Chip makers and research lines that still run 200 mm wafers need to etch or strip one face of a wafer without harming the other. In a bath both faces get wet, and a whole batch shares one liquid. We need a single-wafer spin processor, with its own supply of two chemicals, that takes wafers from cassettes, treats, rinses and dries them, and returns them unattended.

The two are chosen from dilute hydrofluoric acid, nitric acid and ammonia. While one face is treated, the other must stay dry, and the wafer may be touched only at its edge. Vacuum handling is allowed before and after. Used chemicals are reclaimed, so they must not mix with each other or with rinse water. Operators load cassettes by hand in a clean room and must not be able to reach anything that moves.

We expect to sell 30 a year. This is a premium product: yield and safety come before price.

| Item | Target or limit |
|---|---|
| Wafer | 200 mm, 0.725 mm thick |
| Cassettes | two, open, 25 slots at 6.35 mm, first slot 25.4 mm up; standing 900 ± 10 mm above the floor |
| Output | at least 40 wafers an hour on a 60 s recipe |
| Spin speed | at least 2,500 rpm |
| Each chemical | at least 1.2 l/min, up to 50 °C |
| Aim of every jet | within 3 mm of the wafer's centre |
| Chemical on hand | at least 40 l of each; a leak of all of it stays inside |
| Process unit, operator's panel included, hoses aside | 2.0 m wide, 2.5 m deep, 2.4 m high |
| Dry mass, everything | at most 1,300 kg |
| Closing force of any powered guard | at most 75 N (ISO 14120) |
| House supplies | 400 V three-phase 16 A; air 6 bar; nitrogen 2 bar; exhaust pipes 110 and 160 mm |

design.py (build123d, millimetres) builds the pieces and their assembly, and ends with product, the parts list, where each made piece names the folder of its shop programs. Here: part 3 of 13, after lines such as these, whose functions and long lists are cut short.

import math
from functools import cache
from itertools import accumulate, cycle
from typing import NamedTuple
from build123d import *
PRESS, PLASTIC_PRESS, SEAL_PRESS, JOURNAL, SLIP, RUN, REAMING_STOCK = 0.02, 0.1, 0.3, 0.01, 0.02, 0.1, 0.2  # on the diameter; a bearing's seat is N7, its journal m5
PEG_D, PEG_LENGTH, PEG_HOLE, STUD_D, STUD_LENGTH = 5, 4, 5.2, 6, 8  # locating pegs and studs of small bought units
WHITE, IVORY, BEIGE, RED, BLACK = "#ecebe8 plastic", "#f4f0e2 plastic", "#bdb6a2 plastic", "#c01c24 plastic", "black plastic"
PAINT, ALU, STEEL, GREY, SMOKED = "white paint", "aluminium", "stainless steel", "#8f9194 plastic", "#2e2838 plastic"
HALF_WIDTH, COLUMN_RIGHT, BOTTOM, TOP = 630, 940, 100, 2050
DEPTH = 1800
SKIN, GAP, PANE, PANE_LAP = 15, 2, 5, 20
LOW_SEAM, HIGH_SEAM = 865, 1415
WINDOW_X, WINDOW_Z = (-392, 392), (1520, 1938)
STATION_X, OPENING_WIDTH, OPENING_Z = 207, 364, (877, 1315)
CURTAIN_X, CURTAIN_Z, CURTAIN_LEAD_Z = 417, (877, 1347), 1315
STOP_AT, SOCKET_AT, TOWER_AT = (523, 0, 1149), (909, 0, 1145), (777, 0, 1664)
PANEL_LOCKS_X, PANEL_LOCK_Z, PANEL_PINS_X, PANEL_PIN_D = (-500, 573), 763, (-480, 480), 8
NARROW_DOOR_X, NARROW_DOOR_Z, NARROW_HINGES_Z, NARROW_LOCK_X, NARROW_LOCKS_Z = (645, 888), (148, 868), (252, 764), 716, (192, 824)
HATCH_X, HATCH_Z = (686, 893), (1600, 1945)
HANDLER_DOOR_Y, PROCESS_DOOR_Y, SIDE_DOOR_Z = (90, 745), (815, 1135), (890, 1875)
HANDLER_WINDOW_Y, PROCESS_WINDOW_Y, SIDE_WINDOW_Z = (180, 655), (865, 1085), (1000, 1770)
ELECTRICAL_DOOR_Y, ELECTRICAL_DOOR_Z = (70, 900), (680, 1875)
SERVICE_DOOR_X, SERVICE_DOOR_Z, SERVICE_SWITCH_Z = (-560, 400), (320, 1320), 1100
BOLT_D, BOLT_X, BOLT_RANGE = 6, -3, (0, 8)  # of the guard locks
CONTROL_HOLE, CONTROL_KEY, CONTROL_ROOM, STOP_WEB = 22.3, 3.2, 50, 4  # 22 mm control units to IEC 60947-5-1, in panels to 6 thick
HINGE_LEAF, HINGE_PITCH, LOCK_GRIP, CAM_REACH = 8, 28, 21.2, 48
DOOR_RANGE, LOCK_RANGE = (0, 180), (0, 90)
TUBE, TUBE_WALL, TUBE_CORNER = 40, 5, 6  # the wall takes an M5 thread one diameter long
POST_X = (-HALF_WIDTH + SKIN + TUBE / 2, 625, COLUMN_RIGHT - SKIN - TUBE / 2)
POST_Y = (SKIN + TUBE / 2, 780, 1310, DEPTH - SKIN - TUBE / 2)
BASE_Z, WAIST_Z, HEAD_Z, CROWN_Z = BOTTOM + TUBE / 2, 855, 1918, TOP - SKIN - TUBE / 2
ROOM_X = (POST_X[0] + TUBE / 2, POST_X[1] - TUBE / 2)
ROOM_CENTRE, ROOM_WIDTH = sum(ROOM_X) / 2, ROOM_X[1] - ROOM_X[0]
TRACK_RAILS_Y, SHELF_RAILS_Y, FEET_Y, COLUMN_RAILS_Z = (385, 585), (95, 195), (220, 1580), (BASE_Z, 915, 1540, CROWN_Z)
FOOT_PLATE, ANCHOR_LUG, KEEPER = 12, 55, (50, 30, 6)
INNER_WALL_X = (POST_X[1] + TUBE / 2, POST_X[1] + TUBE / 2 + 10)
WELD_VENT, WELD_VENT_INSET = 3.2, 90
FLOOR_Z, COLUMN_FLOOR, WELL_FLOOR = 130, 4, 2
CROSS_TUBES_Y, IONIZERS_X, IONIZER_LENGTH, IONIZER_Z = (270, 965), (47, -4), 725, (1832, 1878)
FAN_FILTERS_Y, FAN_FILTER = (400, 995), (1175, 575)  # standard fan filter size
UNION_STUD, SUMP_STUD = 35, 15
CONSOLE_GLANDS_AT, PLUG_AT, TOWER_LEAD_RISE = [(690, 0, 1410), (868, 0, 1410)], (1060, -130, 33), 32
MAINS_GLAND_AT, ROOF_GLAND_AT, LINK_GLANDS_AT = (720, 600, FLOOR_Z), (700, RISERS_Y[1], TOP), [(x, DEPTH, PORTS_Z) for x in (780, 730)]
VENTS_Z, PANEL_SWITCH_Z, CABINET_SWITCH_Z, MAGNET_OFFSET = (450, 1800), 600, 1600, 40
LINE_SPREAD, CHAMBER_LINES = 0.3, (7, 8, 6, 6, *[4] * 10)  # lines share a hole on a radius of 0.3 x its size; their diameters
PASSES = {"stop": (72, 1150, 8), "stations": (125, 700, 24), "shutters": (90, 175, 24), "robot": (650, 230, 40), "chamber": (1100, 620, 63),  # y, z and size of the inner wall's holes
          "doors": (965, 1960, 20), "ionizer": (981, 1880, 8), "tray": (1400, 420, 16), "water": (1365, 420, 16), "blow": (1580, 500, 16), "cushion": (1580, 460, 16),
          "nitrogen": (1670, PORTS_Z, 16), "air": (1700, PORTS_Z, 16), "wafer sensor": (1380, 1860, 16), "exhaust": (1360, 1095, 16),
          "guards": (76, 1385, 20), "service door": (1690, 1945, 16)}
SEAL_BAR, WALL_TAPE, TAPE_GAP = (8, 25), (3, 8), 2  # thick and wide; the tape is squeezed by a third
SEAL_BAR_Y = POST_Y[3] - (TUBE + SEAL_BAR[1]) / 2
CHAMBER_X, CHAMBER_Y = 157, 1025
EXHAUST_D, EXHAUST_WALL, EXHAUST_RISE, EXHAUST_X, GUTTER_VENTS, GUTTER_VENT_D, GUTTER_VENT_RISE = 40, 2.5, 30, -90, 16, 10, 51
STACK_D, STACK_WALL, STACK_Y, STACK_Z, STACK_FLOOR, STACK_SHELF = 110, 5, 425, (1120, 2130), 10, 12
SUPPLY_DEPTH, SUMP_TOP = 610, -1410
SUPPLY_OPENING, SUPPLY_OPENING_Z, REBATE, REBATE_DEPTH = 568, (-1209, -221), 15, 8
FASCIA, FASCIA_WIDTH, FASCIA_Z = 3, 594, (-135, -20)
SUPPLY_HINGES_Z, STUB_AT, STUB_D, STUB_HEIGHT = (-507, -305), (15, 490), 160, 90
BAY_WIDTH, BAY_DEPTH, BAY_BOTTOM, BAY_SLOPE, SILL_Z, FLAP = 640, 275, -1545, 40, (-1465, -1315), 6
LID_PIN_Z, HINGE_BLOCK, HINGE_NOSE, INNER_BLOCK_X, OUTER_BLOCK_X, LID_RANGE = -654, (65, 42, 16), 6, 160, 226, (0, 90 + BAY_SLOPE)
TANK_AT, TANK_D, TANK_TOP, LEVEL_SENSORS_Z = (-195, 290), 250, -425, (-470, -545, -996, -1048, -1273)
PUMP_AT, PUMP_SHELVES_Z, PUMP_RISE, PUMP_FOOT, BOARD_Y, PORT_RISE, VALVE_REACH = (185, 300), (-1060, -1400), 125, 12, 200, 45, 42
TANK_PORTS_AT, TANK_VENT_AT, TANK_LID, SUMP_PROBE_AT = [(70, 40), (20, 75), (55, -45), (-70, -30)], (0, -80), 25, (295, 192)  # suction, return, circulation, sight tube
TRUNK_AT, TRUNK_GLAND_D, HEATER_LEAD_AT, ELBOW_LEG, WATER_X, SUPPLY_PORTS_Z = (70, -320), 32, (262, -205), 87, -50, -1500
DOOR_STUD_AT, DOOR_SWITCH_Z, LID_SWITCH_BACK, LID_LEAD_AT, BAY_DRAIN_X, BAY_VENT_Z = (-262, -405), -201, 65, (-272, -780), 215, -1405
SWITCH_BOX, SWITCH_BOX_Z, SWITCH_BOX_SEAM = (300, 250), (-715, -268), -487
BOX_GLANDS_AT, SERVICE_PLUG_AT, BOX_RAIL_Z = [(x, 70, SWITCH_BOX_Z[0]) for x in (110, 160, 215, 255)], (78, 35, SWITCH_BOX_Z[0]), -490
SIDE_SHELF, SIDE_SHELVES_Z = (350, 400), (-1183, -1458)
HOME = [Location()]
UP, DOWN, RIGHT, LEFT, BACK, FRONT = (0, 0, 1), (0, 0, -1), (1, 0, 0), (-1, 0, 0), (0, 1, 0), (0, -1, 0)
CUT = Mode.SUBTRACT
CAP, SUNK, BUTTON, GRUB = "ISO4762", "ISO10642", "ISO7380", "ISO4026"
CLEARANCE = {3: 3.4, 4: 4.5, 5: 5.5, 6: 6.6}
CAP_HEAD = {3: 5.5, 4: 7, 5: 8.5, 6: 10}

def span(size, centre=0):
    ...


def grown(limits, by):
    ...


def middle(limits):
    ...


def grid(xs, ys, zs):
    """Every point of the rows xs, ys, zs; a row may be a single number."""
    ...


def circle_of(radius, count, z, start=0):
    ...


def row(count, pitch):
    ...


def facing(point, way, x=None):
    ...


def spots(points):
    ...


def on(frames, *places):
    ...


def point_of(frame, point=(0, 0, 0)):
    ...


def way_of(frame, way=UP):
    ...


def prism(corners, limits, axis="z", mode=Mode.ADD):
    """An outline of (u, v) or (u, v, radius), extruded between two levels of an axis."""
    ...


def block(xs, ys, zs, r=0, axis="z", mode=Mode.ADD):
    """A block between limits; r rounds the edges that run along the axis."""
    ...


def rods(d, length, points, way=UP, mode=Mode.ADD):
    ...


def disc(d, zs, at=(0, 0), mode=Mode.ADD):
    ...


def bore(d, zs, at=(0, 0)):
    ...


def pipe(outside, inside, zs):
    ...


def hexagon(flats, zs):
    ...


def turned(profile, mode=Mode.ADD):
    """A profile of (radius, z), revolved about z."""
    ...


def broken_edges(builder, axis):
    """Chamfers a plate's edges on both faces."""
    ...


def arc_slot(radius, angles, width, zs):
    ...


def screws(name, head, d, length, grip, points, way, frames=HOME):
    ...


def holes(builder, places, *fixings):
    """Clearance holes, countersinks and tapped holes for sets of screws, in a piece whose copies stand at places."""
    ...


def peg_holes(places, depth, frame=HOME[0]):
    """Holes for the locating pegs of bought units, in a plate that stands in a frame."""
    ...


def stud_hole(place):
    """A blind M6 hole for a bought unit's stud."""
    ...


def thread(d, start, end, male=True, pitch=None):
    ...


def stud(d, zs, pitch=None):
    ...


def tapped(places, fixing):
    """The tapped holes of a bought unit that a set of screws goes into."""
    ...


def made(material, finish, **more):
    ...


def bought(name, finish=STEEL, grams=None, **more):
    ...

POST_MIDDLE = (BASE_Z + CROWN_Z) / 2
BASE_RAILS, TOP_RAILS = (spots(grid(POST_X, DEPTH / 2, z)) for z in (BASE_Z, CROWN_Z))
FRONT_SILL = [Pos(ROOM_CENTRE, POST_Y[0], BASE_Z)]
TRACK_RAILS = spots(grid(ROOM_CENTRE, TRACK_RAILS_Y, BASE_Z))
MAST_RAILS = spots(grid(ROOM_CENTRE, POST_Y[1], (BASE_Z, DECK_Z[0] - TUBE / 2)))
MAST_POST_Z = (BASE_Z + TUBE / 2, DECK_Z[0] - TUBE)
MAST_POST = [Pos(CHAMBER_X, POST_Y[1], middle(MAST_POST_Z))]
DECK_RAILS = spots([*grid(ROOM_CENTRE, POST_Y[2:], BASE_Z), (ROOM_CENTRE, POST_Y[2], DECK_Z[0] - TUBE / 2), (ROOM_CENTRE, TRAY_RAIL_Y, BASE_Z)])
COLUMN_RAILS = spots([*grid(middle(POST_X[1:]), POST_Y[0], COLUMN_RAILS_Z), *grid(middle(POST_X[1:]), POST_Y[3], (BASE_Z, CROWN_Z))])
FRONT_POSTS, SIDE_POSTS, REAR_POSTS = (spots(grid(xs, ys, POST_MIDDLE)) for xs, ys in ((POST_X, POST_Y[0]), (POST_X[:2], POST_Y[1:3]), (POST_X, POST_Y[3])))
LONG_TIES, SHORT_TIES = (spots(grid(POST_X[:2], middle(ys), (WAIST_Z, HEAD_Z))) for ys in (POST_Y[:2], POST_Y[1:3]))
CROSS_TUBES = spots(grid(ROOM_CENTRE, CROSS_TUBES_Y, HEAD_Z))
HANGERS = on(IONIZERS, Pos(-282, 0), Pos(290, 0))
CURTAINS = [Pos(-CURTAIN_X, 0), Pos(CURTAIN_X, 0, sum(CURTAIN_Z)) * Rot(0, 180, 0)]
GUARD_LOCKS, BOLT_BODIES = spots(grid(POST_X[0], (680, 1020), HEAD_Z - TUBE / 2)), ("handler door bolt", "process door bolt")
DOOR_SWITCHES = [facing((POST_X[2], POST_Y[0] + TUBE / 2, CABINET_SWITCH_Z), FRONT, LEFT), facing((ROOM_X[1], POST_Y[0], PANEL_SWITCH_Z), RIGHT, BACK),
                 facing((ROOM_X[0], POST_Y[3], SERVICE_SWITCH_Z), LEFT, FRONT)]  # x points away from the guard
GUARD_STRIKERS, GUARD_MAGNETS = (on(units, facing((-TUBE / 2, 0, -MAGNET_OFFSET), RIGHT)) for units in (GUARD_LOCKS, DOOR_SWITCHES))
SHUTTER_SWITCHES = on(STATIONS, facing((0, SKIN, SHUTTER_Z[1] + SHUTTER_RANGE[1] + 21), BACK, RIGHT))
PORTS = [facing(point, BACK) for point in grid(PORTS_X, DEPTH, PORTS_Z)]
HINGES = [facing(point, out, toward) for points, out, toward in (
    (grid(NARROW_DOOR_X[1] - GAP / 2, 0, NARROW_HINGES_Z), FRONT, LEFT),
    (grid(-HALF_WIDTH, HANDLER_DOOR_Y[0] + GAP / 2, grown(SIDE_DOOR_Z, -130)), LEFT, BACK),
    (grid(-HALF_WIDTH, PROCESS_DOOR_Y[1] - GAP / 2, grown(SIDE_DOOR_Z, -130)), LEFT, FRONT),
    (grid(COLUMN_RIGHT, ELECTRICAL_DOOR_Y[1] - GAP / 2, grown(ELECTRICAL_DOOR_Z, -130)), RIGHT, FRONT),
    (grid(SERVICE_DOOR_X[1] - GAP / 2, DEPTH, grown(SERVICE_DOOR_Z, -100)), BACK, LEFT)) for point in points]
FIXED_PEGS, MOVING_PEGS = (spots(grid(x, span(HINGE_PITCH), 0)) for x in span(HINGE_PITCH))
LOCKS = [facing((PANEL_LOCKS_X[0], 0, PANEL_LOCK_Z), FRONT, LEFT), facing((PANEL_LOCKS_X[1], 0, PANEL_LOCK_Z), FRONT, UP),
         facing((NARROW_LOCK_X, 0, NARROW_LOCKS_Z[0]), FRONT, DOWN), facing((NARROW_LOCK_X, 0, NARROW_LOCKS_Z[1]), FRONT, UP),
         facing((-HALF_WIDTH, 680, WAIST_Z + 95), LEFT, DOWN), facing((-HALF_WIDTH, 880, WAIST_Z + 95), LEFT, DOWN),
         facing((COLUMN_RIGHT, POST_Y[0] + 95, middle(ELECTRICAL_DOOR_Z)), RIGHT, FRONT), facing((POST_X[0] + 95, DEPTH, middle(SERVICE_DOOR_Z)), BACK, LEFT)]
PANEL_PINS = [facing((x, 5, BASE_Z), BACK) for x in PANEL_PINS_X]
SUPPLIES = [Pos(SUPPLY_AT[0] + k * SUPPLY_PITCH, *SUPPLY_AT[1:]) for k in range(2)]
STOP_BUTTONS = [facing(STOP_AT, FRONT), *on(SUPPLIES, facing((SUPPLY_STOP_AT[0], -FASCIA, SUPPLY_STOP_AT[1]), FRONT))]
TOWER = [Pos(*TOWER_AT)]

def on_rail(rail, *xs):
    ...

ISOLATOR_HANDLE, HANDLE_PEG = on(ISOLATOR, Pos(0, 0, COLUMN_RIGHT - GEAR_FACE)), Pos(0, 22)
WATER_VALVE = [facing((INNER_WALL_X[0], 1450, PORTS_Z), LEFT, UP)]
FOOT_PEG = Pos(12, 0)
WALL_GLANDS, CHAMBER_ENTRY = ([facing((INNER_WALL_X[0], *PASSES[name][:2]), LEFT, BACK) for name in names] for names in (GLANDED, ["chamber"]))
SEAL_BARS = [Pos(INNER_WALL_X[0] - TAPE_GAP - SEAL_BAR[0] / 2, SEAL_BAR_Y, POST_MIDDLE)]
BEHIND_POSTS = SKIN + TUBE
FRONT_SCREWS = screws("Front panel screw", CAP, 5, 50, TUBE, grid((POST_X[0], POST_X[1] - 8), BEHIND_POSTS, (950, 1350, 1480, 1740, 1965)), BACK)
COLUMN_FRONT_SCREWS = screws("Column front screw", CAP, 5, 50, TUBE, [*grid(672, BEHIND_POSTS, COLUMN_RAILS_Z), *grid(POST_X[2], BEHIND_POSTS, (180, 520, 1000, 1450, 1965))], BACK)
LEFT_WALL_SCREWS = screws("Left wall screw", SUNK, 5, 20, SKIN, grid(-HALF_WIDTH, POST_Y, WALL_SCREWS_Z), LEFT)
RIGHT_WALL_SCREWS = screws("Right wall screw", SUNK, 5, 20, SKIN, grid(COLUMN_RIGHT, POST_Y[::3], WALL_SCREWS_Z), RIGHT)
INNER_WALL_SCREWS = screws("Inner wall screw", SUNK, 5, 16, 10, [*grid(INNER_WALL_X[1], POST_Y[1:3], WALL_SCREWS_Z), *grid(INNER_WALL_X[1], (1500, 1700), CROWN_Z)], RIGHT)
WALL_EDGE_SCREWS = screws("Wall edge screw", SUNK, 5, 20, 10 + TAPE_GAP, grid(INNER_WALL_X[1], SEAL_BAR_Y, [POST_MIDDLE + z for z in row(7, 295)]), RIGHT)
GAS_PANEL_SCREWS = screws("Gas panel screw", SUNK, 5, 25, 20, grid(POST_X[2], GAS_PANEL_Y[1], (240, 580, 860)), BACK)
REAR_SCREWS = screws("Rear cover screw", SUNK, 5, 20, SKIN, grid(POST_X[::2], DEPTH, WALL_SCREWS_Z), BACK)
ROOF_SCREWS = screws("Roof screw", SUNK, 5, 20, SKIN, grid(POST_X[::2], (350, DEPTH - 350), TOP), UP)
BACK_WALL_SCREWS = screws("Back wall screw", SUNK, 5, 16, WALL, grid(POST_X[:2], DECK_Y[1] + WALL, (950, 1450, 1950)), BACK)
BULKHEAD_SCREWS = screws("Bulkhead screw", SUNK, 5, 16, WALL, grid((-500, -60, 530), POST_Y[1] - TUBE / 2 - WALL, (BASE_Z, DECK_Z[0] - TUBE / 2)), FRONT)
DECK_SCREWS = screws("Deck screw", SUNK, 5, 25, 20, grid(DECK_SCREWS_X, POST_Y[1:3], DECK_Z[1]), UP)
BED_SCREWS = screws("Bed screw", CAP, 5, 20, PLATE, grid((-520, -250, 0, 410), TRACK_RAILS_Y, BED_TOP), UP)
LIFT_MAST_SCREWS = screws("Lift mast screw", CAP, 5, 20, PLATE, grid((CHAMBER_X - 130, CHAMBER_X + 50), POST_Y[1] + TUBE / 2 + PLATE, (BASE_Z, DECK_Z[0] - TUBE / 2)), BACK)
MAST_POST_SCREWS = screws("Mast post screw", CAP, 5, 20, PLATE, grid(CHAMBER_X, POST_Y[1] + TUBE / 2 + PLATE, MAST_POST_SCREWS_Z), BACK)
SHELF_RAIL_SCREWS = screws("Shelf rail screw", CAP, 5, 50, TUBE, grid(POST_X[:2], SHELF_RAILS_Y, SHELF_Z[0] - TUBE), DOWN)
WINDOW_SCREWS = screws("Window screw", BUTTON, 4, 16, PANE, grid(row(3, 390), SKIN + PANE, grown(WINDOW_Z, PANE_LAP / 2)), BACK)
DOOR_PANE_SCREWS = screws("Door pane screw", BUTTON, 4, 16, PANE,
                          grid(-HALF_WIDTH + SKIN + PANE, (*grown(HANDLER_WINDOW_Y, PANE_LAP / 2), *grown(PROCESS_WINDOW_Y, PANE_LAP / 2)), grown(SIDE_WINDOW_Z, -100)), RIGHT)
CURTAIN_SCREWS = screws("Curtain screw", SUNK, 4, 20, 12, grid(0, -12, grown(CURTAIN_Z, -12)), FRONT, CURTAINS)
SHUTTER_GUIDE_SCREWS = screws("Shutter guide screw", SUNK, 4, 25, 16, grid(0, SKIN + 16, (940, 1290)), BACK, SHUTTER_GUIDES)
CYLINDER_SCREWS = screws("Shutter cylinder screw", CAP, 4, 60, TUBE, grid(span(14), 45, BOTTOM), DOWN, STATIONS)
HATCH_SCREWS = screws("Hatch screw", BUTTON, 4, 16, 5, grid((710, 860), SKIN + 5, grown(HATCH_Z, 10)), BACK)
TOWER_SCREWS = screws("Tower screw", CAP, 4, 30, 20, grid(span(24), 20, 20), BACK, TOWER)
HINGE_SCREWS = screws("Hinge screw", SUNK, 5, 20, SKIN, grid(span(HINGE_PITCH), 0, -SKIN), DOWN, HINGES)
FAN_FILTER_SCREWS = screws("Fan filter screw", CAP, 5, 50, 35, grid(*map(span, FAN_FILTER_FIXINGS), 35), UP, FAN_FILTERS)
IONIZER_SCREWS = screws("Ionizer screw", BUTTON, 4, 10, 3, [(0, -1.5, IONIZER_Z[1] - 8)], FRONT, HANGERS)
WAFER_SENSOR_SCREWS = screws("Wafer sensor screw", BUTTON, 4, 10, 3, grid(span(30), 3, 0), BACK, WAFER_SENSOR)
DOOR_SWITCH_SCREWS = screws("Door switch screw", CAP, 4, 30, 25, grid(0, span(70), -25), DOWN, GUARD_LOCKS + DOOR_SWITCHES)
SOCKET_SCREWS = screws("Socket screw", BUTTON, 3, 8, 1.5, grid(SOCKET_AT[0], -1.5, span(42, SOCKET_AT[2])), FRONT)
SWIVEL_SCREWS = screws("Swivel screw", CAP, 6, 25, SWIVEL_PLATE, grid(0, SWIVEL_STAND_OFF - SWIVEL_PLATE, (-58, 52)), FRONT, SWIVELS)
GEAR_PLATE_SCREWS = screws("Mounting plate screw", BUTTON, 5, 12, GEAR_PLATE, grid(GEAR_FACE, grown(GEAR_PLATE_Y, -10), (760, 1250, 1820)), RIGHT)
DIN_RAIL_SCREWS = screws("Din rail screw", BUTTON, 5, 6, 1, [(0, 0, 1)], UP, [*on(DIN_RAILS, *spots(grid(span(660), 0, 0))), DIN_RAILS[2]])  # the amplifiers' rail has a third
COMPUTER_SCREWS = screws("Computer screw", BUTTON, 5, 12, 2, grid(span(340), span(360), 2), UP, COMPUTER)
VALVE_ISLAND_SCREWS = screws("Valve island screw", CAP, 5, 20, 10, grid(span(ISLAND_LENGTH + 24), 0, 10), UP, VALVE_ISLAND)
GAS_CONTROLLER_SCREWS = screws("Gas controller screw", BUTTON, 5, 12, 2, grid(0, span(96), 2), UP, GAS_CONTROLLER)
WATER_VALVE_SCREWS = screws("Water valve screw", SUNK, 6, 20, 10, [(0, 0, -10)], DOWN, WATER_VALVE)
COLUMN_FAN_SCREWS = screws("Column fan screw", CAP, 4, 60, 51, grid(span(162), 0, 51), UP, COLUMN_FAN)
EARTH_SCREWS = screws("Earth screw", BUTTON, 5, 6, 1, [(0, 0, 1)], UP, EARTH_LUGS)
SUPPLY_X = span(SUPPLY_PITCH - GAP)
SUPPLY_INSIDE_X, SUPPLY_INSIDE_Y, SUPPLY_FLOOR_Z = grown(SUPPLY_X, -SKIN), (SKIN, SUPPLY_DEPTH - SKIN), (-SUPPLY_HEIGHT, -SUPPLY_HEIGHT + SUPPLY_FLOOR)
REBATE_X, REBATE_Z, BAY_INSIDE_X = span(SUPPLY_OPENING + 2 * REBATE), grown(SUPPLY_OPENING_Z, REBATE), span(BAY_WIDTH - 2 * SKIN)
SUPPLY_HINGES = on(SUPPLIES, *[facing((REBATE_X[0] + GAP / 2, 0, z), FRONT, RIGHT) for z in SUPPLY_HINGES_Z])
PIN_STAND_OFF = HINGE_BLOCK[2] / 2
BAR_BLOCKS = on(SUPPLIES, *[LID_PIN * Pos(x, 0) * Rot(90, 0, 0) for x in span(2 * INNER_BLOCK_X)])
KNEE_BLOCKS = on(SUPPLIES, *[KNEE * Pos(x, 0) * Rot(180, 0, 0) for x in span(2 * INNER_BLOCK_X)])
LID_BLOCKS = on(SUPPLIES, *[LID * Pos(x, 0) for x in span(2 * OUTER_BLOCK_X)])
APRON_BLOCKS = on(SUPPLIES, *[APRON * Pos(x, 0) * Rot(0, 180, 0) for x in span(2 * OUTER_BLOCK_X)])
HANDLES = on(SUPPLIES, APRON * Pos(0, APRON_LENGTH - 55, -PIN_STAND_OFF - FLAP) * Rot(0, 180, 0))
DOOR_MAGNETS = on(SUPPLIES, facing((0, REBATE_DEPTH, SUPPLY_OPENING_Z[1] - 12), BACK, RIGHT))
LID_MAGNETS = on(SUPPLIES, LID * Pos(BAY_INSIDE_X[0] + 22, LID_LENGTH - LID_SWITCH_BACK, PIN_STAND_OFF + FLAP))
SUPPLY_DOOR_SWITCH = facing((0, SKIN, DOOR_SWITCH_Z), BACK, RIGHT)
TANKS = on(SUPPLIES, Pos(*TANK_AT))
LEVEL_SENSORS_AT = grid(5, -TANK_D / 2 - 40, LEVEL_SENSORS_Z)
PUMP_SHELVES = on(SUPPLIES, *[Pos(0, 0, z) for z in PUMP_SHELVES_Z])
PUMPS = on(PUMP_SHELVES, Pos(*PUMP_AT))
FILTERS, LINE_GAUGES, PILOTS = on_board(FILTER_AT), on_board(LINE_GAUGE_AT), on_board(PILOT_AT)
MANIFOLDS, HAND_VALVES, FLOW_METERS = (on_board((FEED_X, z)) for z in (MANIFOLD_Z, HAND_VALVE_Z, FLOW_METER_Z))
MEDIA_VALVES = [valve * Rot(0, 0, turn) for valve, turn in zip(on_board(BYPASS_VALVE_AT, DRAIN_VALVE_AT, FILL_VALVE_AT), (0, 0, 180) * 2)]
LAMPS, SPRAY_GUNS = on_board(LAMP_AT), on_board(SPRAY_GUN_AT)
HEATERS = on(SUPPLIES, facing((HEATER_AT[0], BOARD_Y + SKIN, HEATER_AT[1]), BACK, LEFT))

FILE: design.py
TANK_UNIONS = on(TANKS, *[Pos(*at, TANK_TOP + TANK_LID) for at in TANK_PORTS_AT])
LEVEL_SENSORS = on(TANKS, *[facing(point, RIGHT) for point in LEVEL_SENSORS_AT])
SUMP_PROBES = on(PUMP_SHELVES[1::2], Pos(*SUMP_PROBE_AT))
SIDE = SUPPLIES[1] * Pos(SUPPLY_X[1], 0)
SIDE_SHELVES = [SIDE * Pos(0, 0, z) for z in SIDE_SHELVES_Z]
SWITCHES_AT = [(64, -527), (64, -578), (147, -527), (147, -578), (147, -640), (64, -640)]  # start, reset, lamp, stop, main switch, key
SUPPLY_COMPUTER, TRANSFORMER = [SIDE_SHELVES[0] * Pos(100, 225)], [SIDE_SHELVES[1] * Pos(240, 160)]

BOX_RAIL = SIDE * facing(((SWITCH_BOX[0] - SKIN) / 2, SWITCH_BOX[1] - SKIN, BOX_RAIL_Z), FRONT, RIGHT)
BOX_TERMINALS, ZONE_CONTROLLER, BOX_CONTACTOR, BOX_BREAKERS, BOX_POWER_SUPPLY = (on_rail(BOX_RAIL, x) for x in (-104, -56, -10, 49, 107))

CONSOLE_GLANDS, LINK_GLANDS = [facing(point, FRONT) for point in CONSOLE_GLANDS_AT], [facing(point, BACK) for point in LINK_GLANDS_AT]
ROOF_GLAND, BOX_GLANDS, MAINS_GLAND = spots([ROOF_GLAND_AT]), [SIDE * facing(point, DOWN) for point in BOX_GLANDS_AT], [facing(MAINS_GLAND_AT, DOWN)]
UNIT_GLANDS = CONSOLE_GLANDS + LINK_GLANDS + ROOF_GLAND + WALL_GLANDS
TRUNK_GLANDS = [SUPPLIES[0] * facing((SUPPLY_INSIDE_X[1], *TRUNK_AT), LEFT), SUPPLIES[1] * facing((SUPPLY_INSIDE_X[0], *TRUNK_AT), RIGHT), SIDE * facing((0, *TRUNK_AT), RIGHT)]
SERVICE_PLUG = [SIDE * facing(SERVICE_PLUG_AT, DOWN, RIGHT)]
BLOCK_HOLES_AT = [(-20, 15), (20, 15), (0, 30)]
FASCIA_SCREWS = screws("Fascia screw", SUNK, 4, 12, FASCIA, grid(row(4, 192), -FASCIA, grown(FASCIA_Z, -10)), FRONT, SUPPLIES)
BAR_SCREWS = screws("Bar screw", SUNK, 5, 25, SKIN, grid(span(624), 0, (-647, -608)), FRONT, SUPPLIES)
SUPPLY_BACK_SCREWS = screws("Supply back screw", SUNK, 5, 25, SKIN, grid(grown(SUPPLY_X, -SKIN / 2), SUPPLY_DEPTH, (-1340, -720, -100)), BACK, SUPPLIES)
SUPPLY_HINGE_SCREWS = screws("Supply hinge screw", SUNK, 5, 20, SKIN, [(-HINGE_PITCH / 2, 0, -SKIN)], DOWN, SUPPLY_HINGES)
SUPPLY_DOOR_SCREWS = screws("Supply door screw", SUNK, 5, 14, REBATE_DEPTH, [(HINGE_PITCH / 2, 0, -REBATE_DEPTH)], DOWN, SUPPLY_HINGES)
PLUG_SCREWS = screws("Blanking screw", BUTTON, 6, 8, 0,
                     [(DOOR_STUD_AT[0], 0, DOOR_STUD_AT[1]), *grid(span(32, REBATE_X[1] - 3), 0, [z + step for z in SUPPLY_HINGES_Z for step in span(34)])], FRONT, SUPPLIES)
MAGNET_SCREWS = screws("Door magnet screw", SUNK, 4, 16, REBATE_DEPTH, grid(span(18), 0, -REBATE_DEPTH), DOWN, DOOR_MAGNETS)
LID_MAGNET_SCREWS = screws("Lid magnet screw", SUNK, 4, 12, FLAP, grid(span(18), 0, -FLAP), DOWN, LID_MAGNETS)
REBATE_SCREWS = screws("Supply switch screw", SUNK, 3, 16, SKIN - REBATE_DEPTH, grid(span(18), 13, REBATE_DEPTH - SKIN), DOWN, on(SUPPLIES, SUPPLY_DOOR_SWITCH))
LOWER_PANE_SCREWS = screws("Lower pane screw", SUNK, 3, 16, FLAP, grid(span(SUPPLY_OPENING + 14), REBATE_DEPTH - FLAP, (-1160, -720)), FRONT, SUPPLIES)
BAR_BLOCK_SCREWS = screws("Bar block screw", SUNK, 4, 25, HINGE_BLOCK[2], [(*at, PIN_STAND_OFF) for at in BLOCK_HOLES_AT], UP, BAR_BLOCKS)
FLAP_SCREWS = screws("Flap screw", BUTTON, 6, 18, FLAP, [(*at, PIN_STAND_OFF + FLAP) for at in BLOCK_HOLES_AT], UP, LID_BLOCKS + KNEE_BLOCKS + APRON_BLOCKS)
HANDLE_SCREWS = screws("Handle screw", BUTTON, 4, 16, FLAP, grid(span(98), 0, -FLAP), DOWN, HANDLES)
PUMP_SCREWS = screws("Pump screw", CAP, 6, 25, PUMP_FOOT, grid(span(256), 0, PUMP_FOOT), UP, PUMPS)
BOARD_UNITS = [unit for k in (0, 1) for unit in (MANIFOLDS[k], LINE_GAUGES[k], FLOW_METERS[k], HAND_VALVES[k], LAMPS[k], SPRAY_GUNS[k], *MEDIA_VALVES[3 * k:3 * k + 3])]
BOARD_SCREWS = screws("Valve board screw", CAP, 6, 25, SKIN, [(0, 0, -SKIN)], DOWN, BOARD_UNITS)
FILTER_SCREWS = screws("Filter screw", CAP, 6, 25, SKIN, grid(span(70), 0, -SKIN), DOWN, FILTERS)
HEATER_SCREWS = screws("Heater screw", CAP, 6, 25, SKIN, grid(0, span(160), -SKIN), DOWN, HEATERS)
PILOT_SCREWS = screws("Valve terminal screw", CAP, 6, 25, SKIN, grid(span(260), 0, -SKIN), DOWN, PILOTS)
BOX_RAIL_SCREWS = screws("Box rail screw", BUTTON, 4, 10, 1, grid(span(268), 0, 1), UP, [BOX_RAIL])
BOX_SCREWS = screws("Switch box screw", SUNK, 4, 16, 5, [*grid((20, 280), 0, grown(SWITCH_BOX_Z, -SKIN / 2)), *grid(SWITCH_BOX[0] - SKIN / 2, 0, span(30, SWITCH_BOX_SEAM))], FRONT, [SIDE])
BOX_PLUG_SCREW = screws("Switch plate screw", BUTTON, 5, 6, 0, [(SWITCHES_AT[-1][0], 0, SWITCH_BOX_Z[0] + 36)], FRONT, [SIDE])  # blanks a spare hole
SHELF_UNIT_SCREWS = screws("Side shelf screw", BUTTON, 5, 12, 2, [*grid(100, span(326, 225), SIDE_SHELVES_Z[0] + 2), *grid(240, span(276, 160), SIDE_SHELVES_Z[1] + 2)], UP, [SIDE])


# ======== Standard parts ========
@cache
def make_screw(head, d, length):
    r = d / 2
    crown = {CAP: [(r, 0), (CAP_HEAD[d] / 2, 0), (CAP_HEAD[d] / 2, d)],
             SUNK: [(r, -0.62 * d), (1.12 * d, 0)],
             BUTTON: [(r, 0), (0.95 * d, 0), (0.86 * d, 0.22 * d), (0.4 * d, 0.55 * d)],
             GRUB: [(r, 0)]}[head]
    top = crown[-1][1]
    with BuildPart() as p:
        turned([(0, -length), (r, -length), *crown, (0, top)])
        prism([corner[:2] for corner in circle_of(0.35 * d, 6, 0)], (top - 0.4 * d, top), mode=CUT)
    return p.part


def plain_ring(outside, inside, width):
    with BuildPart() as p:
        pipe(outside, inside, (0, width))
    return p.part


def o_ring(inside, cord):
    with BuildPart() as p:
        Torus((inside + cord) / 2, cord / 2)
    return p.part


def dowel(d, length):
    with BuildPart() as p:
        disc(d, (0, length))
        chamfer(p.edges().filter_by(GeomType.CIRCLE), d / 10)
    return p.part


# ======== Welded frame ========
def square_tube(length, axis):
    for side, radius, mode in ((TUBE, TUBE_CORNER, Mode.ADD), (TUBE - 2 * TUBE_WALL, TUBE_CORNER - TUBE_WALL, CUT)):
        block(*[span(length if name == axis else side) for name in "xyz"], radius, axis, mode)


def weld_vent(length, axis):
    """Lets the hot air out of a tube that is welded shut at both ends."""
    along = WELD_VENT_INSET - length / 2
    point, way = {"x": ((along, 0, 0), DOWN), "y": ((0, along, 0), DOWN), "z": ((0, 0, along), BACK)}[axis]
    rods(WELD_VENT, TUBE, [point], way, CUT)


def member(length, axis, places=None, *fixings, shut=True):
    with BuildPart() as p:
        square_tube(length, axis)
        if shut:
            weld_vent(length, axis)
        holes(p, places, *fixings)
    return p.part


def post(places, *fixings):
    return member(CROWN_Z - BASE_Z - TUBE, "z", places, *fixings)


framing = made("mild steel S235", PAINT)


@framing
def make_base_rail():
    with BuildPart() as p:
        square_tube(DEPTH - 2 * SKIN, "y")
        rods(18, TUBE_WALL, [(0, y - DEPTH / 2, -TUBE / 2) for y in FEET_Y], mode=CUT)
    return p.part


@framing
def make_top_rail():
    return member(DEPTH - 2 * SKIN, "y", TOP_RAILS, ROOF_SCREWS, INNER_WALL_SCREWS, shut=False)


@framing
def make_front_sill():
    with BuildPart() as p:
        square_tube(ROOM_WIDTH, "x")
        rods(PANEL_PIN_D + 2 * RUN, TUBE_WALL, [(x - ROOM_CENTRE, -TUBE / 2, 0) for x in PANEL_PINS_X], BACK, CUT)
        weld_vent(ROOM_WIDTH, "x")
        holes(p, FRONT_SILL, CYLINDER_SCREWS)
    return p.part


@framing
def make_track_rail():
    return member(ROOM_WIDTH, "x", TRACK_RAILS, BED_SCREWS)


@framing
def make_mast_rail():
    return member(ROOM_WIDTH, "x", MAST_RAILS, LIFT_MAST_SCREWS, BULKHEAD_SCREWS, DECK_SCREWS)


@framing
def make_mast_post():
    """Backs the chuck lift's mast between its guides."""
    return member(MAST_POST_Z[1] - MAST_POST_Z[0], "z", MAST_POST, MAST_POST_SCREWS)


@framing
def make_deck_rail():
    return member(ROOM_WIDTH, "x", DECK_RAILS, DECK_SCREWS)


@framing
def make_column_rail():
    return member(POST_X[2] - POST_X[1] - TUBE, "x", COLUMN_RAILS, COLUMN_FRONT_SCREWS)


@framing
def make_corner_post():
    return post(FRONT_POSTS[:1], FRONT_SCREWS, LEFT_WALL_SCREWS)


@framing
def make_seam_post():
    return post(FRONT_POSTS[1:2], FRONT_SCREWS, DOOR_SWITCH_SCREWS)


@framing
def make_column_post():
    with BuildPart() as p:
        add(post(FRONT_POSTS[2:], COLUMN_FRONT_SCREWS, RIGHT_WALL_SCREWS, DOOR_SWITCH_SCREWS, GAS_PANEL_SCREWS))
        rods(14, TUBE, [(SOCKET_AT[0] - POST_X[2], -TUBE / 2, SOCKET_AT[2] - POST_MIDDLE)], BACK, CUT)  # for the keyboard socket's lead
    return p.part


@framing
def make_side_post():
    return post(SIDE_POSTS, LEFT_WALL_SCREWS, INNER_WALL_SCREWS, BACK_WALL_SCREWS)


@framing
def make_rear_post():
    return post(REAR_POSTS, LEFT_WALL_SCREWS, RIGHT_WALL_SCREWS, REAR_SCREWS, DOOR_SWITCH_SCREWS)


@framing
def make_long_tie():
    return member(POST_Y[1] - POST_Y[0] - TUBE, "y", LONG_TIES, SHELF_RAIL_SCREWS, DOOR_SWITCH_SCREWS)


@framing
def make_short_tie():
    return member(POST_Y[2] - POST_Y[1] - TUBE, "y", SHORT_TIES, DOOR_SWITCH_SCREWS)


@framing
def make_cross_tube():
    with BuildPart() as p:
        rods(TUBE, ROOM_WIDTH, [(-ROOM_WIDTH / 2, 0, 0)], RIGHT)
        rods(TUBE - 2 * TUBE_WALL, ROOM_WIDTH, [(-ROOM_WIDTH / 2, 0, 0)], RIGHT, CUT)
        weld_vent(ROOM_WIDTH, "x")
        holes(p, CROSS_TUBES, WAFER_SENSOR_SCREWS)
    return p.part

@framing
def make_ionizer_hanger():
    with BuildPart() as p:
        block(span(25), span(3), (IONIZER_Z[1] - 16, HEAD_Z - TUBE / 2))
        holes(p, HANGERS[:1], IONIZER_SCREWS)
    return p.part


@framing
def make_keeper():
    with BuildPart() as p:
        block(span(KEEPER[0]), span(KEEPER[1]), (-KEEPER[2], 0))
    return p.part


@framing
def make_seal_bar():
    """Welded to the rear post."""
    with BuildPart() as p:
        block(span(SEAL_BAR[0]), span(SEAL_BAR[1]), span(CROWN_Z - BASE_Z - TUBE))
        holes(p, SEAL_BARS, WALL_EDGE_SCREWS)
    return p.part


@framing
def make_foot_plate():
    with BuildPart() as p:
        block(span(30), span(60), (BOTTOM - FOOT_PLATE, BOTTOM))
        bore(16, (BOTTOM - FOOT_PLATE, BOTTOM))
    return p.part


@framing
def make_column_floor():
    """Shuts the electrical column from below, and carries the mains gland and the frame's earth screw."""
    with BuildPart() as p:
        block(grown(POST_X[1:], -TUBE / 2), grown(POST_Y[::3], -TUBE / 2 - 1), (FLOOR_Z, FLOOR_Z + COLUMN_FLOOR), 6)
        rods(25, COLUMN_FLOOR, [MAINS_GLAND_AT], mode=CUT)  # M25 x 1.5
        holes(p, HOME, EARTH_SCREWS)
    return p.part


@framing
def make_well_floor():
    """Keeps hands from the robot's track; the clean air leaves through its slots."""
    ys, pitch = grown((POST_Y[0], TRACK_RAILS_Y[0]), -TUBE / 2), 285
    with BuildPart() as p:
        block(grown(ROOM_X, -1), ys, (FLOOR_Z, FLOOR_Z + WELL_FLOOR), 6)
        with BuildSketch(Plane.XY.offset(FLOOR_Z)):
            with Locations((ROOM_CENTRE, middle(ys))):
                with GridLocations(pitch, 20, 4, 13):
                    SlotOverall(260, 10)
                with GridLocations(pitch, 220, 5, 2):  # tooling holes: screws hold it flat while its edges are broken
                    Circle(CLEARANCE[4] / 2)
        extrude(amount=WELL_FLOOR, mode=CUT)
        broken_edges(p, Axis.Z)
    return p.part


def levelling_foot(pad, d, height, seat_z, lug=0):
    """Its lock nut is drawn up against what the foot carries; a lug to the rear takes a floor anchor."""
    with BuildPart() as p:
        turned([(0, 0), (pad / 2, 0), (pad / 2, 8), (d, 20), (d / 2, 20), (d / 2, height), (0, height)])
        hexagon(1.5 * d, (20, 30))
        hexagon(1.5 * d, (seat_z - d / 2, seat_z))
        if lug:
            block(span(30), (0, lug + 15), (0, 5), 12)
            bore(11, (0, 5), (0, lug))
    return p.part


@bought("levelling foot 80, M16 x 100, with lock nut and anchor lug", grams=450, threads=stud(16, (30, 125)))
def make_foot():
    return levelling_foot(80, 16, 125, BOTTOM - FOOT_PLATE, ANCHOR_LUG)


# ======== Skin ========
panelling = made("PP V0", WHITE)
glazing = made("PC", "clear")
LEFT_SKIN, RIGHT_SKIN, FRONT_SKIN = (-HALF_WIDTH, -HALF_WIDTH + SKIN), (COLUMN_RIGHT - SKIN, COLUMN_RIGHT), (0, SKIN)
FRONT_X, BETWEEN_WALLS = (-HALF_WIDTH, HALF_WIDTH - GAP / 2), (LEFT_SKIN[1], RIGHT_SKIN[0])


def lock_holes(*locks):
    for lock in locks:
        rods(20, SKIN, [point_of(lock)], way_of(lock, DOWN), CUT)  # M20 x 1.5


@panelling
def make_window_panel():
    with BuildPart() as p:
        block(FRONT_X, FRONT_SKIN, (HIGH_SEAM + GAP / 2, TOP))
        block(WINDOW_X, FRONT_SKIN, WINDOW_Z, 10, "y", CUT)
        holes(p, HOME, FRONT_SCREWS, WINDOW_SCREWS)
    return p.part


@glazing
def make_window():
    with BuildPart() as p:
        block(grown(WINDOW_X, PANE_LAP), (SKIN, SKIN + PANE), grown(WINDOW_Z, PANE_LAP), 10, "y")
        holes(p, HOME, WINDOW_SCREWS)
    return p.part


@panelling
def make_load_panel():
    with BuildPart() as p:
        block(FRONT_X, FRONT_SKIN, (LOW_SEAM + GAP / 2, HIGH_SEAM - GAP / 2))
        for x in span(2 * STATION_X):
            block(span(OPENING_WIDTH, x), FRONT_SKIN, OPENING_Z, 14, "y", CUT)
        rods(CONTROL_HOLE, SKIN, [STOP_AT], BACK, CUT)
        rods(CONTROL_ROOM, SKIN, [point_of(STOP_BUTTONS[0], (0, 0, -STOP_WEB))], BACK, CUT)
        rods(7, SKIN, grid(span(4 * STATION_X), 0, CURTAIN_LEAD_Z), BACK, CUT)
        for switch in SHUTTER_SWITCHES:
            stud_hole(switch)
        holes(p, HOME, FRONT_SCREWS, CURTAIN_SCREWS, SHUTTER_GUIDE_SCREWS)
    return p.part


@bought("flat safety light curtain, sender and receiver, type 4, 14 mm resolution, 460 high, 24 V 3 W", ALU, 220)
def make_light_curtain():
    """A flat case with end caps, and its lenses behind a strip in the edge that faces the other bar."""
    with BuildPart() as p:
        block(span(25), (-12, 0), CURTAIN_Z)
        block(span(1, 12.5), (-10, -2), grown(CURTAIN_Z, -5), mode=CUT)
        for z in grown(CURTAIN_Z, -3):
            block(span(25), (-12, -11.5), span(0.6, z), mode=CUT)
        holes(p, CURTAINS[:1], CURTAIN_SCREWS)
    return p.part


@panelling
def make_lower_panel():
    with BuildPart() as p:
        block(FRONT_X, FRONT_SKIN, (BOTTOM, LOW_SEAM - GAP))
        lock_holes(*LOCKS[:2])
        rods(PANEL_PIN_D - PLASTIC_PRESS, 10, [point_of(pin) for pin in PANEL_PINS], BACK, CUT)
        stud_hole(GUARD_MAGNETS[1])
    return p.part


@bought("stainless half-length grooved pin 8 x 24", grams=9)
def make_panel_pin():
    return dowel(PANEL_PIN_D, 24)


@panelling
def make_column_front():
    with BuildPart() as p:
        block((HALF_WIDTH + GAP / 2, COLUMN_RIGHT), FRONT_SKIN, (BOTTOM, TOP))
        block(NARROW_DOOR_X, FRONT_SKIN, NARROW_DOOR_Z, 4, "y", CUT)
        block(HATCH_X, FRONT_SKIN, HATCH_Z, 4, "y", CUT)
        block(span(20, SOCKET_AT[0]), FRONT_SKIN, span(30, SOCKET_AT[2]), 4, "y", CUT)
        rods(16, SKIN, CONSOLE_GLANDS_AT, BACK, CUT)  # M16 x 1.5
        peg_holes(on(HINGES[:2], *FIXED_PEGS), SKIN)
        holes(p, HOME, COLUMN_FRONT_SCREWS, HATCH_SCREWS, HINGE_SCREWS, SWIVEL_SCREWS, SOCKET_SCREWS)
    return p.part


@panelling
def make_hatch():
    with BuildPart() as p:
        block(grown(HATCH_X, -GAP), FRONT_SKIN, grown(HATCH_Z, -GAP), 2, "y")
        block((HATCH_X[0] + GAP, 880), (SKIN, SKIN + 5), grown(HATCH_Z, 20), 2, "y")
        rods(6.5, SKIN + 5, [point_of(TOWER[0], (0, 0, TOWER_LEAD_RISE))], BACK, CUT)
        holes(p, HOME, HATCH_SCREWS, TOWER_SCREWS)
    return p.part


@panelling
def make_narrow_door():
    with BuildPart() as p:
        block(grown(NARROW_DOOR_X, -GAP), FRONT_SKIN, grown(NARROW_DOOR_Z, -GAP), 2, "y")
        lock_holes(*LOCKS[2:4])
        peg_holes(on(HINGES[:2], *MOVING_PEGS), SKIN)
        holes(p, HOME, HINGE_SCREWS)
    return p.part


@panelling
def make_left_wall():
    with BuildPart() as p:
        block(LEFT_SKIN, (SKIN, DEPTH), (BOTTOM, TOP))
        for ys in (HANDLER_DOOR_Y, PROCESS_DOOR_Y):
            block(LEFT_SKIN, ys, SIDE_DOOR_Z, 6, "x", CUT)
        peg_holes(on(HINGES[2:6], *FIXED_PEGS), SKIN)
        holes(p, HOME, LEFT_WALL_SCREWS, HINGE_SCREWS)
    return p.part


def side_door(k, xs, ys, zs, window=None):
    with BuildPart() as p:
        block(xs, grown(ys, -GAP), grown(zs, -GAP), 4, "x")
        lock_holes(LOCKS[4 + k])
        stud_hole((GUARD_STRIKERS + GUARD_MAGNETS)[k])
        peg_holes(on(HINGES[2 * k + 2:2 * k + 4], *MOVING_PEGS), SKIN)
        holes(p, HOME, HINGE_SCREWS)
        if window:
            block(xs, window, SIDE_WINDOW_Z, 10, "x", CUT)
            holes(p, HOME, DOOR_PANE_SCREWS)
    return p.part


def door_pane(window):
    with BuildPart() as p:
        block((LEFT_SKIN[1], LEFT_SKIN[1] + PANE), grown(window, PANE_LAP), grown(SIDE_WINDOW_Z, PANE_LAP), 10, "x")
        holes(p, HOME, DOOR_PANE_SCREWS)
    return p.part


@panelling
def make_handler_door():
    return side_door(0, LEFT_SKIN, HANDLER_DOOR_Y, SIDE_DOOR_Z, HANDLER_WINDOW_Y)


@glazing
def make_handler_pane():
    return door_pane(HANDLER_WINDOW_Y)


@panelling
def make_process_door():
    return side_door(1, LEFT_SKIN, PROCESS_DOOR_Y, SIDE_DOOR_Z, PROCESS_WINDOW_Y)


@glazing
def make_process_pane():
    return door_pane(PROCESS_WINDOW_Y)


@panelling
def make_right_wall():
    with BuildPart() as p:
        block(RIGHT_SKIN, (SKIN, DEPTH), (BOTTOM, TOP))
        block(RIGHT_SKIN, ELECTRICAL_DOOR_Y, ELECTRICAL_DOOR_Z, 6, "x", CUT)
        peg_holes(on(HINGES[6:8], *FIXED_PEGS), SKIN)
        holes(p, HOME, RIGHT_WALL_SCREWS, HINGE_SCREWS)
    return p.part


@panelling
def make_electrical_door():
    with BuildPart() as p:
        add(side_door(2, RIGHT_SKIN, ELECTRICAL_DOOR_Y, ELECTRICAL_DOOR_Z))
        rods(CONTROL_HOLE, SKIN, [point_of(ISOLATOR_HANDLE[0])], LEFT, CUT)
        peg_holes(on(ISOLATOR_HANDLE, HANDLE_PEG), SKIN)
    return p.part


@panelling
def make_rear_cover():
    """Stays on with its ports and fan; the wet room is reached through its door."""
    with BuildPart() as p:
        block(BETWEEN_WALLS, (DEPTH - SKIN, DEPTH), (BOTTOM, TOP))
        with BuildSketch(Plane.XZ.offset(-DEPTH)):  # vents of the electrical column
            with Locations(*[(middle(POST_X[1:]), z + step) for z in VENTS_Z for step in row(8, 20)]):
                SlotOverall(160, 8)
        extrude(amount=SKIN, mode=CUT)
        rods(20, SKIN, [point_of(port) for port in PORTS], FRONT, CUT)  # M20 x 1.5
        rods(16, SKIN, LINK_GLANDS_AT, FRONT, CUT)  # M16 x 1.5
        for x in grown(BETWEEN_WALLS, -250):  # grips for hanging it
            block(span(120, x), (DEPTH - 11, DEPTH), span(36, SERVICE_DOOR_Z[1] + 100), 12, "y", CUT)
        block(SERVICE_DOOR_X, (DEPTH - SKIN, DEPTH), SERVICE_DOOR_Z, 6, "y", CUT)
        peg_holes(on(HINGES[8:], *FIXED_PEGS), SKIN)
        holes(p, HOME, REAR_SCREWS, COLUMN_FAN_SCREWS, HINGE_SCREWS)
    return p.part


@panelling
def make_service_door():
    """To the dampers, drains and leak probe. The fab's exhaust goes on drawing while it is open."""
    with BuildPart() as p:
        block(grown(SERVICE_DOOR_X, -GAP), (DEPTH - SKIN, DEPTH), grown(SERVICE_DOOR_Z, -GAP), 4, "y")
        lock_holes(LOCKS[-1])
        stud_hole(GUARD_MAGNETS[-1])
        peg_holes(on(HINGES[8:], *MOVING_PEGS), SKIN)
        holes(p, HOME, HINGE_SCREWS)
    return p.part


def flare_union(length):
    with BuildPart() as p:
        hexagon(27, (0, 10))
        pipe(20, 9.5, (-length, 30))
    return p.part


@bought("PFA bulkhead flare union for 12.7 tube, M20 x 1.5, with its FKM O-ring in the shoulder", IVORY, 45, material="PFA", threads=stud(20, (0, -UNION_STUD), 1.5))
def make_port_union():
    """Lines under 12.7 take its reducing form."""
    return flare_union(UNION_STUD)


def gland(d, cable, height):
    r = d / 2
    with BuildPart() as p:
        turned([(0, -10), (r, -10), (r, 0), (r + 1, 0), (r + 1, height - 4), (r - 2, height), (0, height)])
        prism([corner[:2] for corner in circle_of(0.72 * d, 6, 0)], (0, 5))
        bore(cable, (-10, height))
    return p.part


@bought("polyamide cable gland M16 x 1.5", BLACK, 6, threads=stud(16, (0, -10), 1.5))
def make_cable_gland():
    return gland(16, 8, 20)


@bought("polyamide cable gland M25 x 1.5 with strain relief", BLACK, 16, threads=stud(25, (0, -10), 1.5))
def make_mains_gland():
    return gland(25, 14, 30)


@bought("polyamide cable gland M32 x 1.5 with insert for eight cables", GREY, 28, threads=stud(TRUNK_GLAND_D, (0, -10), 1.5))
def make_trunk_gland():
    return gland(TRUNK_GLAND_D, 22, 22)


@bought("mains plug IEC 60309, five poles, 400 V 16 A", RED, 190)
def make_mains_plug():
    with BuildPart() as p:
        turned([(0, 0), (13, 0), (16, 25), (26, 45), (28, 95), (33, 95), (33, 103), (28, 103), (28, 140), (25, 140), (25, 105), (0, 105)])
        rods(5, 33, circle_of(13.3, 5, 105))
    return p.part


@panelling
def make_roof():
    zs = (TOP - SKIN, TOP)
    with BuildPart() as p:
        block(BETWEEN_WALLS, (SKIN, DEPTH - SKIN), zs)
        for y in FAN_FILTERS_Y:
            block(span(FAN_FILTER[0] - 38, ROOM_CENTRE), span(FAN_FILTER[1] - 38, y), zs, 6, mode=CUT)
        bore(STACK_D + 2, zs, (CHAMBER_X + EXHAUST_X, CHAMBER_Y + STACK_Y))
        rods(16, SKIN, [ROOF_GLAND_AT], DOWN, CUT)  # M16 x 1.5
        holes(p, HOME, ROOF_SCREWS, FAN_FILTER_SCREWS)
    return p.part


@panelling
def make_inner_wall():
    """Shuts the wet room off from the column: it stands on foam tape, lies on it at the rear, and laps the top rail."""
    with BuildPart() as p:
        block(INNER_WALL_X, grown(POST_Y[::3], -TUBE / 2 - GAP), (FLOOR_Z + COLUMN_FLOOR + TAPE_GAP, TOP - SKIN - 5))
        for y, z, d in PASSES.values():
            rods(d, 10, [(INNER_WALL_X[0], y, z)], RIGHT, CUT)
        rods(12, 10, grid(INNER_WALL_X[0], span(DEPTH / 3, DEPTH / 2), HEAD_Z + TUBE / 2), RIGHT, CUT)  # for two lifting shackles
        rods(9, 8, [point_of(screw) for screw in DIN_RAIL_SCREWS.places + EARTH_SCREWS.places[:1]], LEFT, CUT)  # room for the tips of the mounting plate's screws
        peg_holes(on(WATER_VALVE, FOOT_PEG), 10)
        holes(p, HOME, INNER_WALL_SCREWS, WALL_EDGE_SCREWS, GEAR_PLATE_SCREWS, COMPUTER_SCREWS, VALVE_ISLAND_SCREWS, GAS_CONTROLLER_SCREWS, WATER_VALVE_SCREWS)
    return p.part


@bought("self-adhesive closed-cell EPDM foam tape 8 x 3, 3.5 m", "black rubber", 14, material="foam")
def make_wall_tape():
    """Runs along the column's floor and up the seal bar."""
    (thick, wide), floor = WALL_TAPE, FLOOR_Z + COLUMN_FLOOR
    x, y = INNER_WALL_X[0] - TAPE_GAP, SEAL_BAR_Y - SEAL_BAR[1] / 2
    with BuildPart() as p:
        block((INNER_WALL_X[0], INNER_WALL_X[0] + wide), (BEHIND_POSTS + GAP, y + wide), (floor, floor + thick))
        block((x, x + thick), (y, y + wide), (BOTTOM + TUBE, CROWN_Z - TUBE / 2))
        block((INNER_WALL_X[0] - 0.5, x + thick), (y, y + wide), (floor + thick, BOTTOM + TUBE))
    return p.part


@bought("EPDM cable entry grommet for a 63 hole, 15 lines of 4 to 8", "black rubber", 45, material="rubber EPDM")
def make_chamber_grommet():
    """Pushed in up to the flange; each line has a tight hole of its own."""
    d, wall = PASSES["chamber"][2], INNER_WALL_X[1] - INNER_WALL_X[0]
    with BuildPart() as p:
        disc(d + 8, (0, 3))
        disc(d + 2 * SEAL_PRESS, (-wall, 0))
        for size, (x, y, _) in zip(CHAMBER_LINES, circle_of(LINE_SPREAD * d, len(CHAMBER_LINES), 0)):
            bore(size, (-wall, 3), (x, -y))
        bore(CHAMBER_LINES[-1], (-wall, 3))
    return p.part


def hinge_leaf(width, height, moving):
    """Surface hinge, screwed from behind: the pin runs along y, one leaf's thickness over the face; the moving leaf lies toward +x."""
    side, knuckle = (1 if moving else -1), height / 3
    with BuildPart() as p:
        block((side * 0.5, side * width / 2), span(height), (0, HINGE_LEAF), 4)
        rods(12.4, height, [(0, -height / 2, HINGE_LEAF)], BACK, CUT)
        for ys in [span(knuckle - RUN)] if moving else [(-height / 2, -knuckle / 2), (knuckle / 2, height / 2)]:
            rods(12, ys[1] - ys[0], [(0, ys[0], HINGE_LEAF)], BACK)
            block((side * 0.5, side * 8), ys, (1, HINGE_LEAF))
        rods(5 + RUN * moving, height, [(0, -height / 2, HINGE_LEAF)], BACK, CUT if moving else Mode.ADD)
        rods(PEG_D, PEG_LENGTH, [point_of(peg) for peg in (MOVING_PEGS if moving else FIXED_PEGS)], DOWN)
        holes(p, HINGES[:1], HINGE_SCREWS._replace(length=21))
    return p.part


FIXED_BOSS, MOVING_BOSS = ([boss] for boss in tapped(HINGES, HINGE_SCREWS))


@bought("polyamide surface hinge 42 x 46 with M5 inserts", BLACK, 14, threads=FIXED_BOSS)
def make_hinge_base():
    return hinge_leaf(42, 46, False)


@bought("polyamide surface hinge 42 x 46 with M5 inserts", BLACK, 10, threads=MOVING_BOSS)
def make_hinge_leaf():
    return hinge_leaf(42, 46, True)


LOCK_UNIT = "quarter-turn lock, square key 8, M20 x 1.5"


@bought(LOCK_UNIT, "chrome", 35, threads=stud(20, (0, -19), 1.5))
def make_lock_housing():
    with BuildPart() as p:
        turned([(5.05, -19), (10, -19), (10, 0), (15, 0), (15, 2), (12, 4), (8.5, 4), (8.5, -4), (5.05, -4)])
        arc_slot(6.8, LOCK_RANGE, 2.05, (-6.5, -4))
    return p.part


@bought(LOCK_UNIT, "blackened steel", 18, threads=[thread(4, (0, 0, -LOCK_GRIP - 2.8), (0, 0, -LOCK_GRIP + 8), False)])
def make_lock_spindle():
    with BuildPart() as p:
        block(span(8), span(8), (-1, 3))
        disc(16.6, (-4, -1))
        disc(2, (-6, -4), (6.8, 0))
        disc(10, (-LOCK_GRIP, -4))
        disc(14, (-LOCK_GRIP, -19))  # its spring washer
        block(span(6), span(6), (-LOCK_GRIP - 2.8, -LOCK_GRIP))
        bore(4, (-LOCK_GRIP - 3, -LOCK_GRIP + 8))
    return p.part


@bought("cam 48 for quarter-turn lock", "zinc steel", 22)
def make_lock_cam():
    zs = (-LOCK_GRIP - 3, -LOCK_GRIP)
    with BuildPart() as p:
        block((-10, CAM_REACH), span(19), zs, 8)
        block(span(6.05), span(6.05), zs, mode=CUT)
    return p.part


@bought("coded magnetic safety switch 24 V", "#d8d4cc plastic", 70)
def make_door_switch():
    with BuildPart() as p:
        block(span(26), span(88), (-25, 0), 3)
        holes(p, DOOR_SWITCHES[:1], DOOR_SWITCH_SCREWS)
    return p.part


@bought("coded magnet 22 x 25 with M6 stud", "#d8d4cc plastic", 25, threads=stud(STUD_D, (0, -STUD_LENGTH)))
def make_guard_magnet():
    with BuildPart() as p:
        disc(22, (0, 25))
        chamfer(p.edges().sort_by(Axis.Z)[-1], 1.5)
        disc(STUD_D, (-STUD_LENGTH, 0))
    return p.part


GUARD_LOCK = "coded safety switch with guard locking, spring to lock, solenoid 24 V 6 W to release"


@bought(GUARD_LOCK, "#d8d4cc plastic", 160)
def make_guard_lock():
    with BuildPart() as p:
        block(span(26), span(88), (-25, 0), 3)
        bore(10, (-21, -15 + BOLT_RANGE[1]), (BOLT_X, 0))
        bore(BOLT_D + RUN, (-25, -21), (BOLT_X, 0))
        holes(p, GUARD_LOCKS[:1], DOOR_SWITCH_SCREWS)
    return p.part


@bought(GUARD_LOCK, grams=7)
def make_guard_bolt():
    with BuildPart() as p:
        disc(10 - RUN, (-21, -15), (BOLT_X, 0))
        disc(BOLT_D, (-34, -21), (BOLT_X, 0))
    return p.part


@bought("coded striker 22 x 25 with M6 stud, for a guard lock", grams=55, threads=stud(STUD_D, (0, -STUD_LENGTH)))
def make_guard_striker():
    """The lock's bolt drops into its groove."""
    near, far = span(BOLT_D + 2, TUBE / 2 + BOLT_X)
    with BuildPart() as p:
        turned([(0, 0), (11, 0), (11, near), (5, near), (5, far), (11, far), (11, 25), (0, 25)])
        disc(STUD_D, (-STUD_LENGTH, 0))
    return p.part
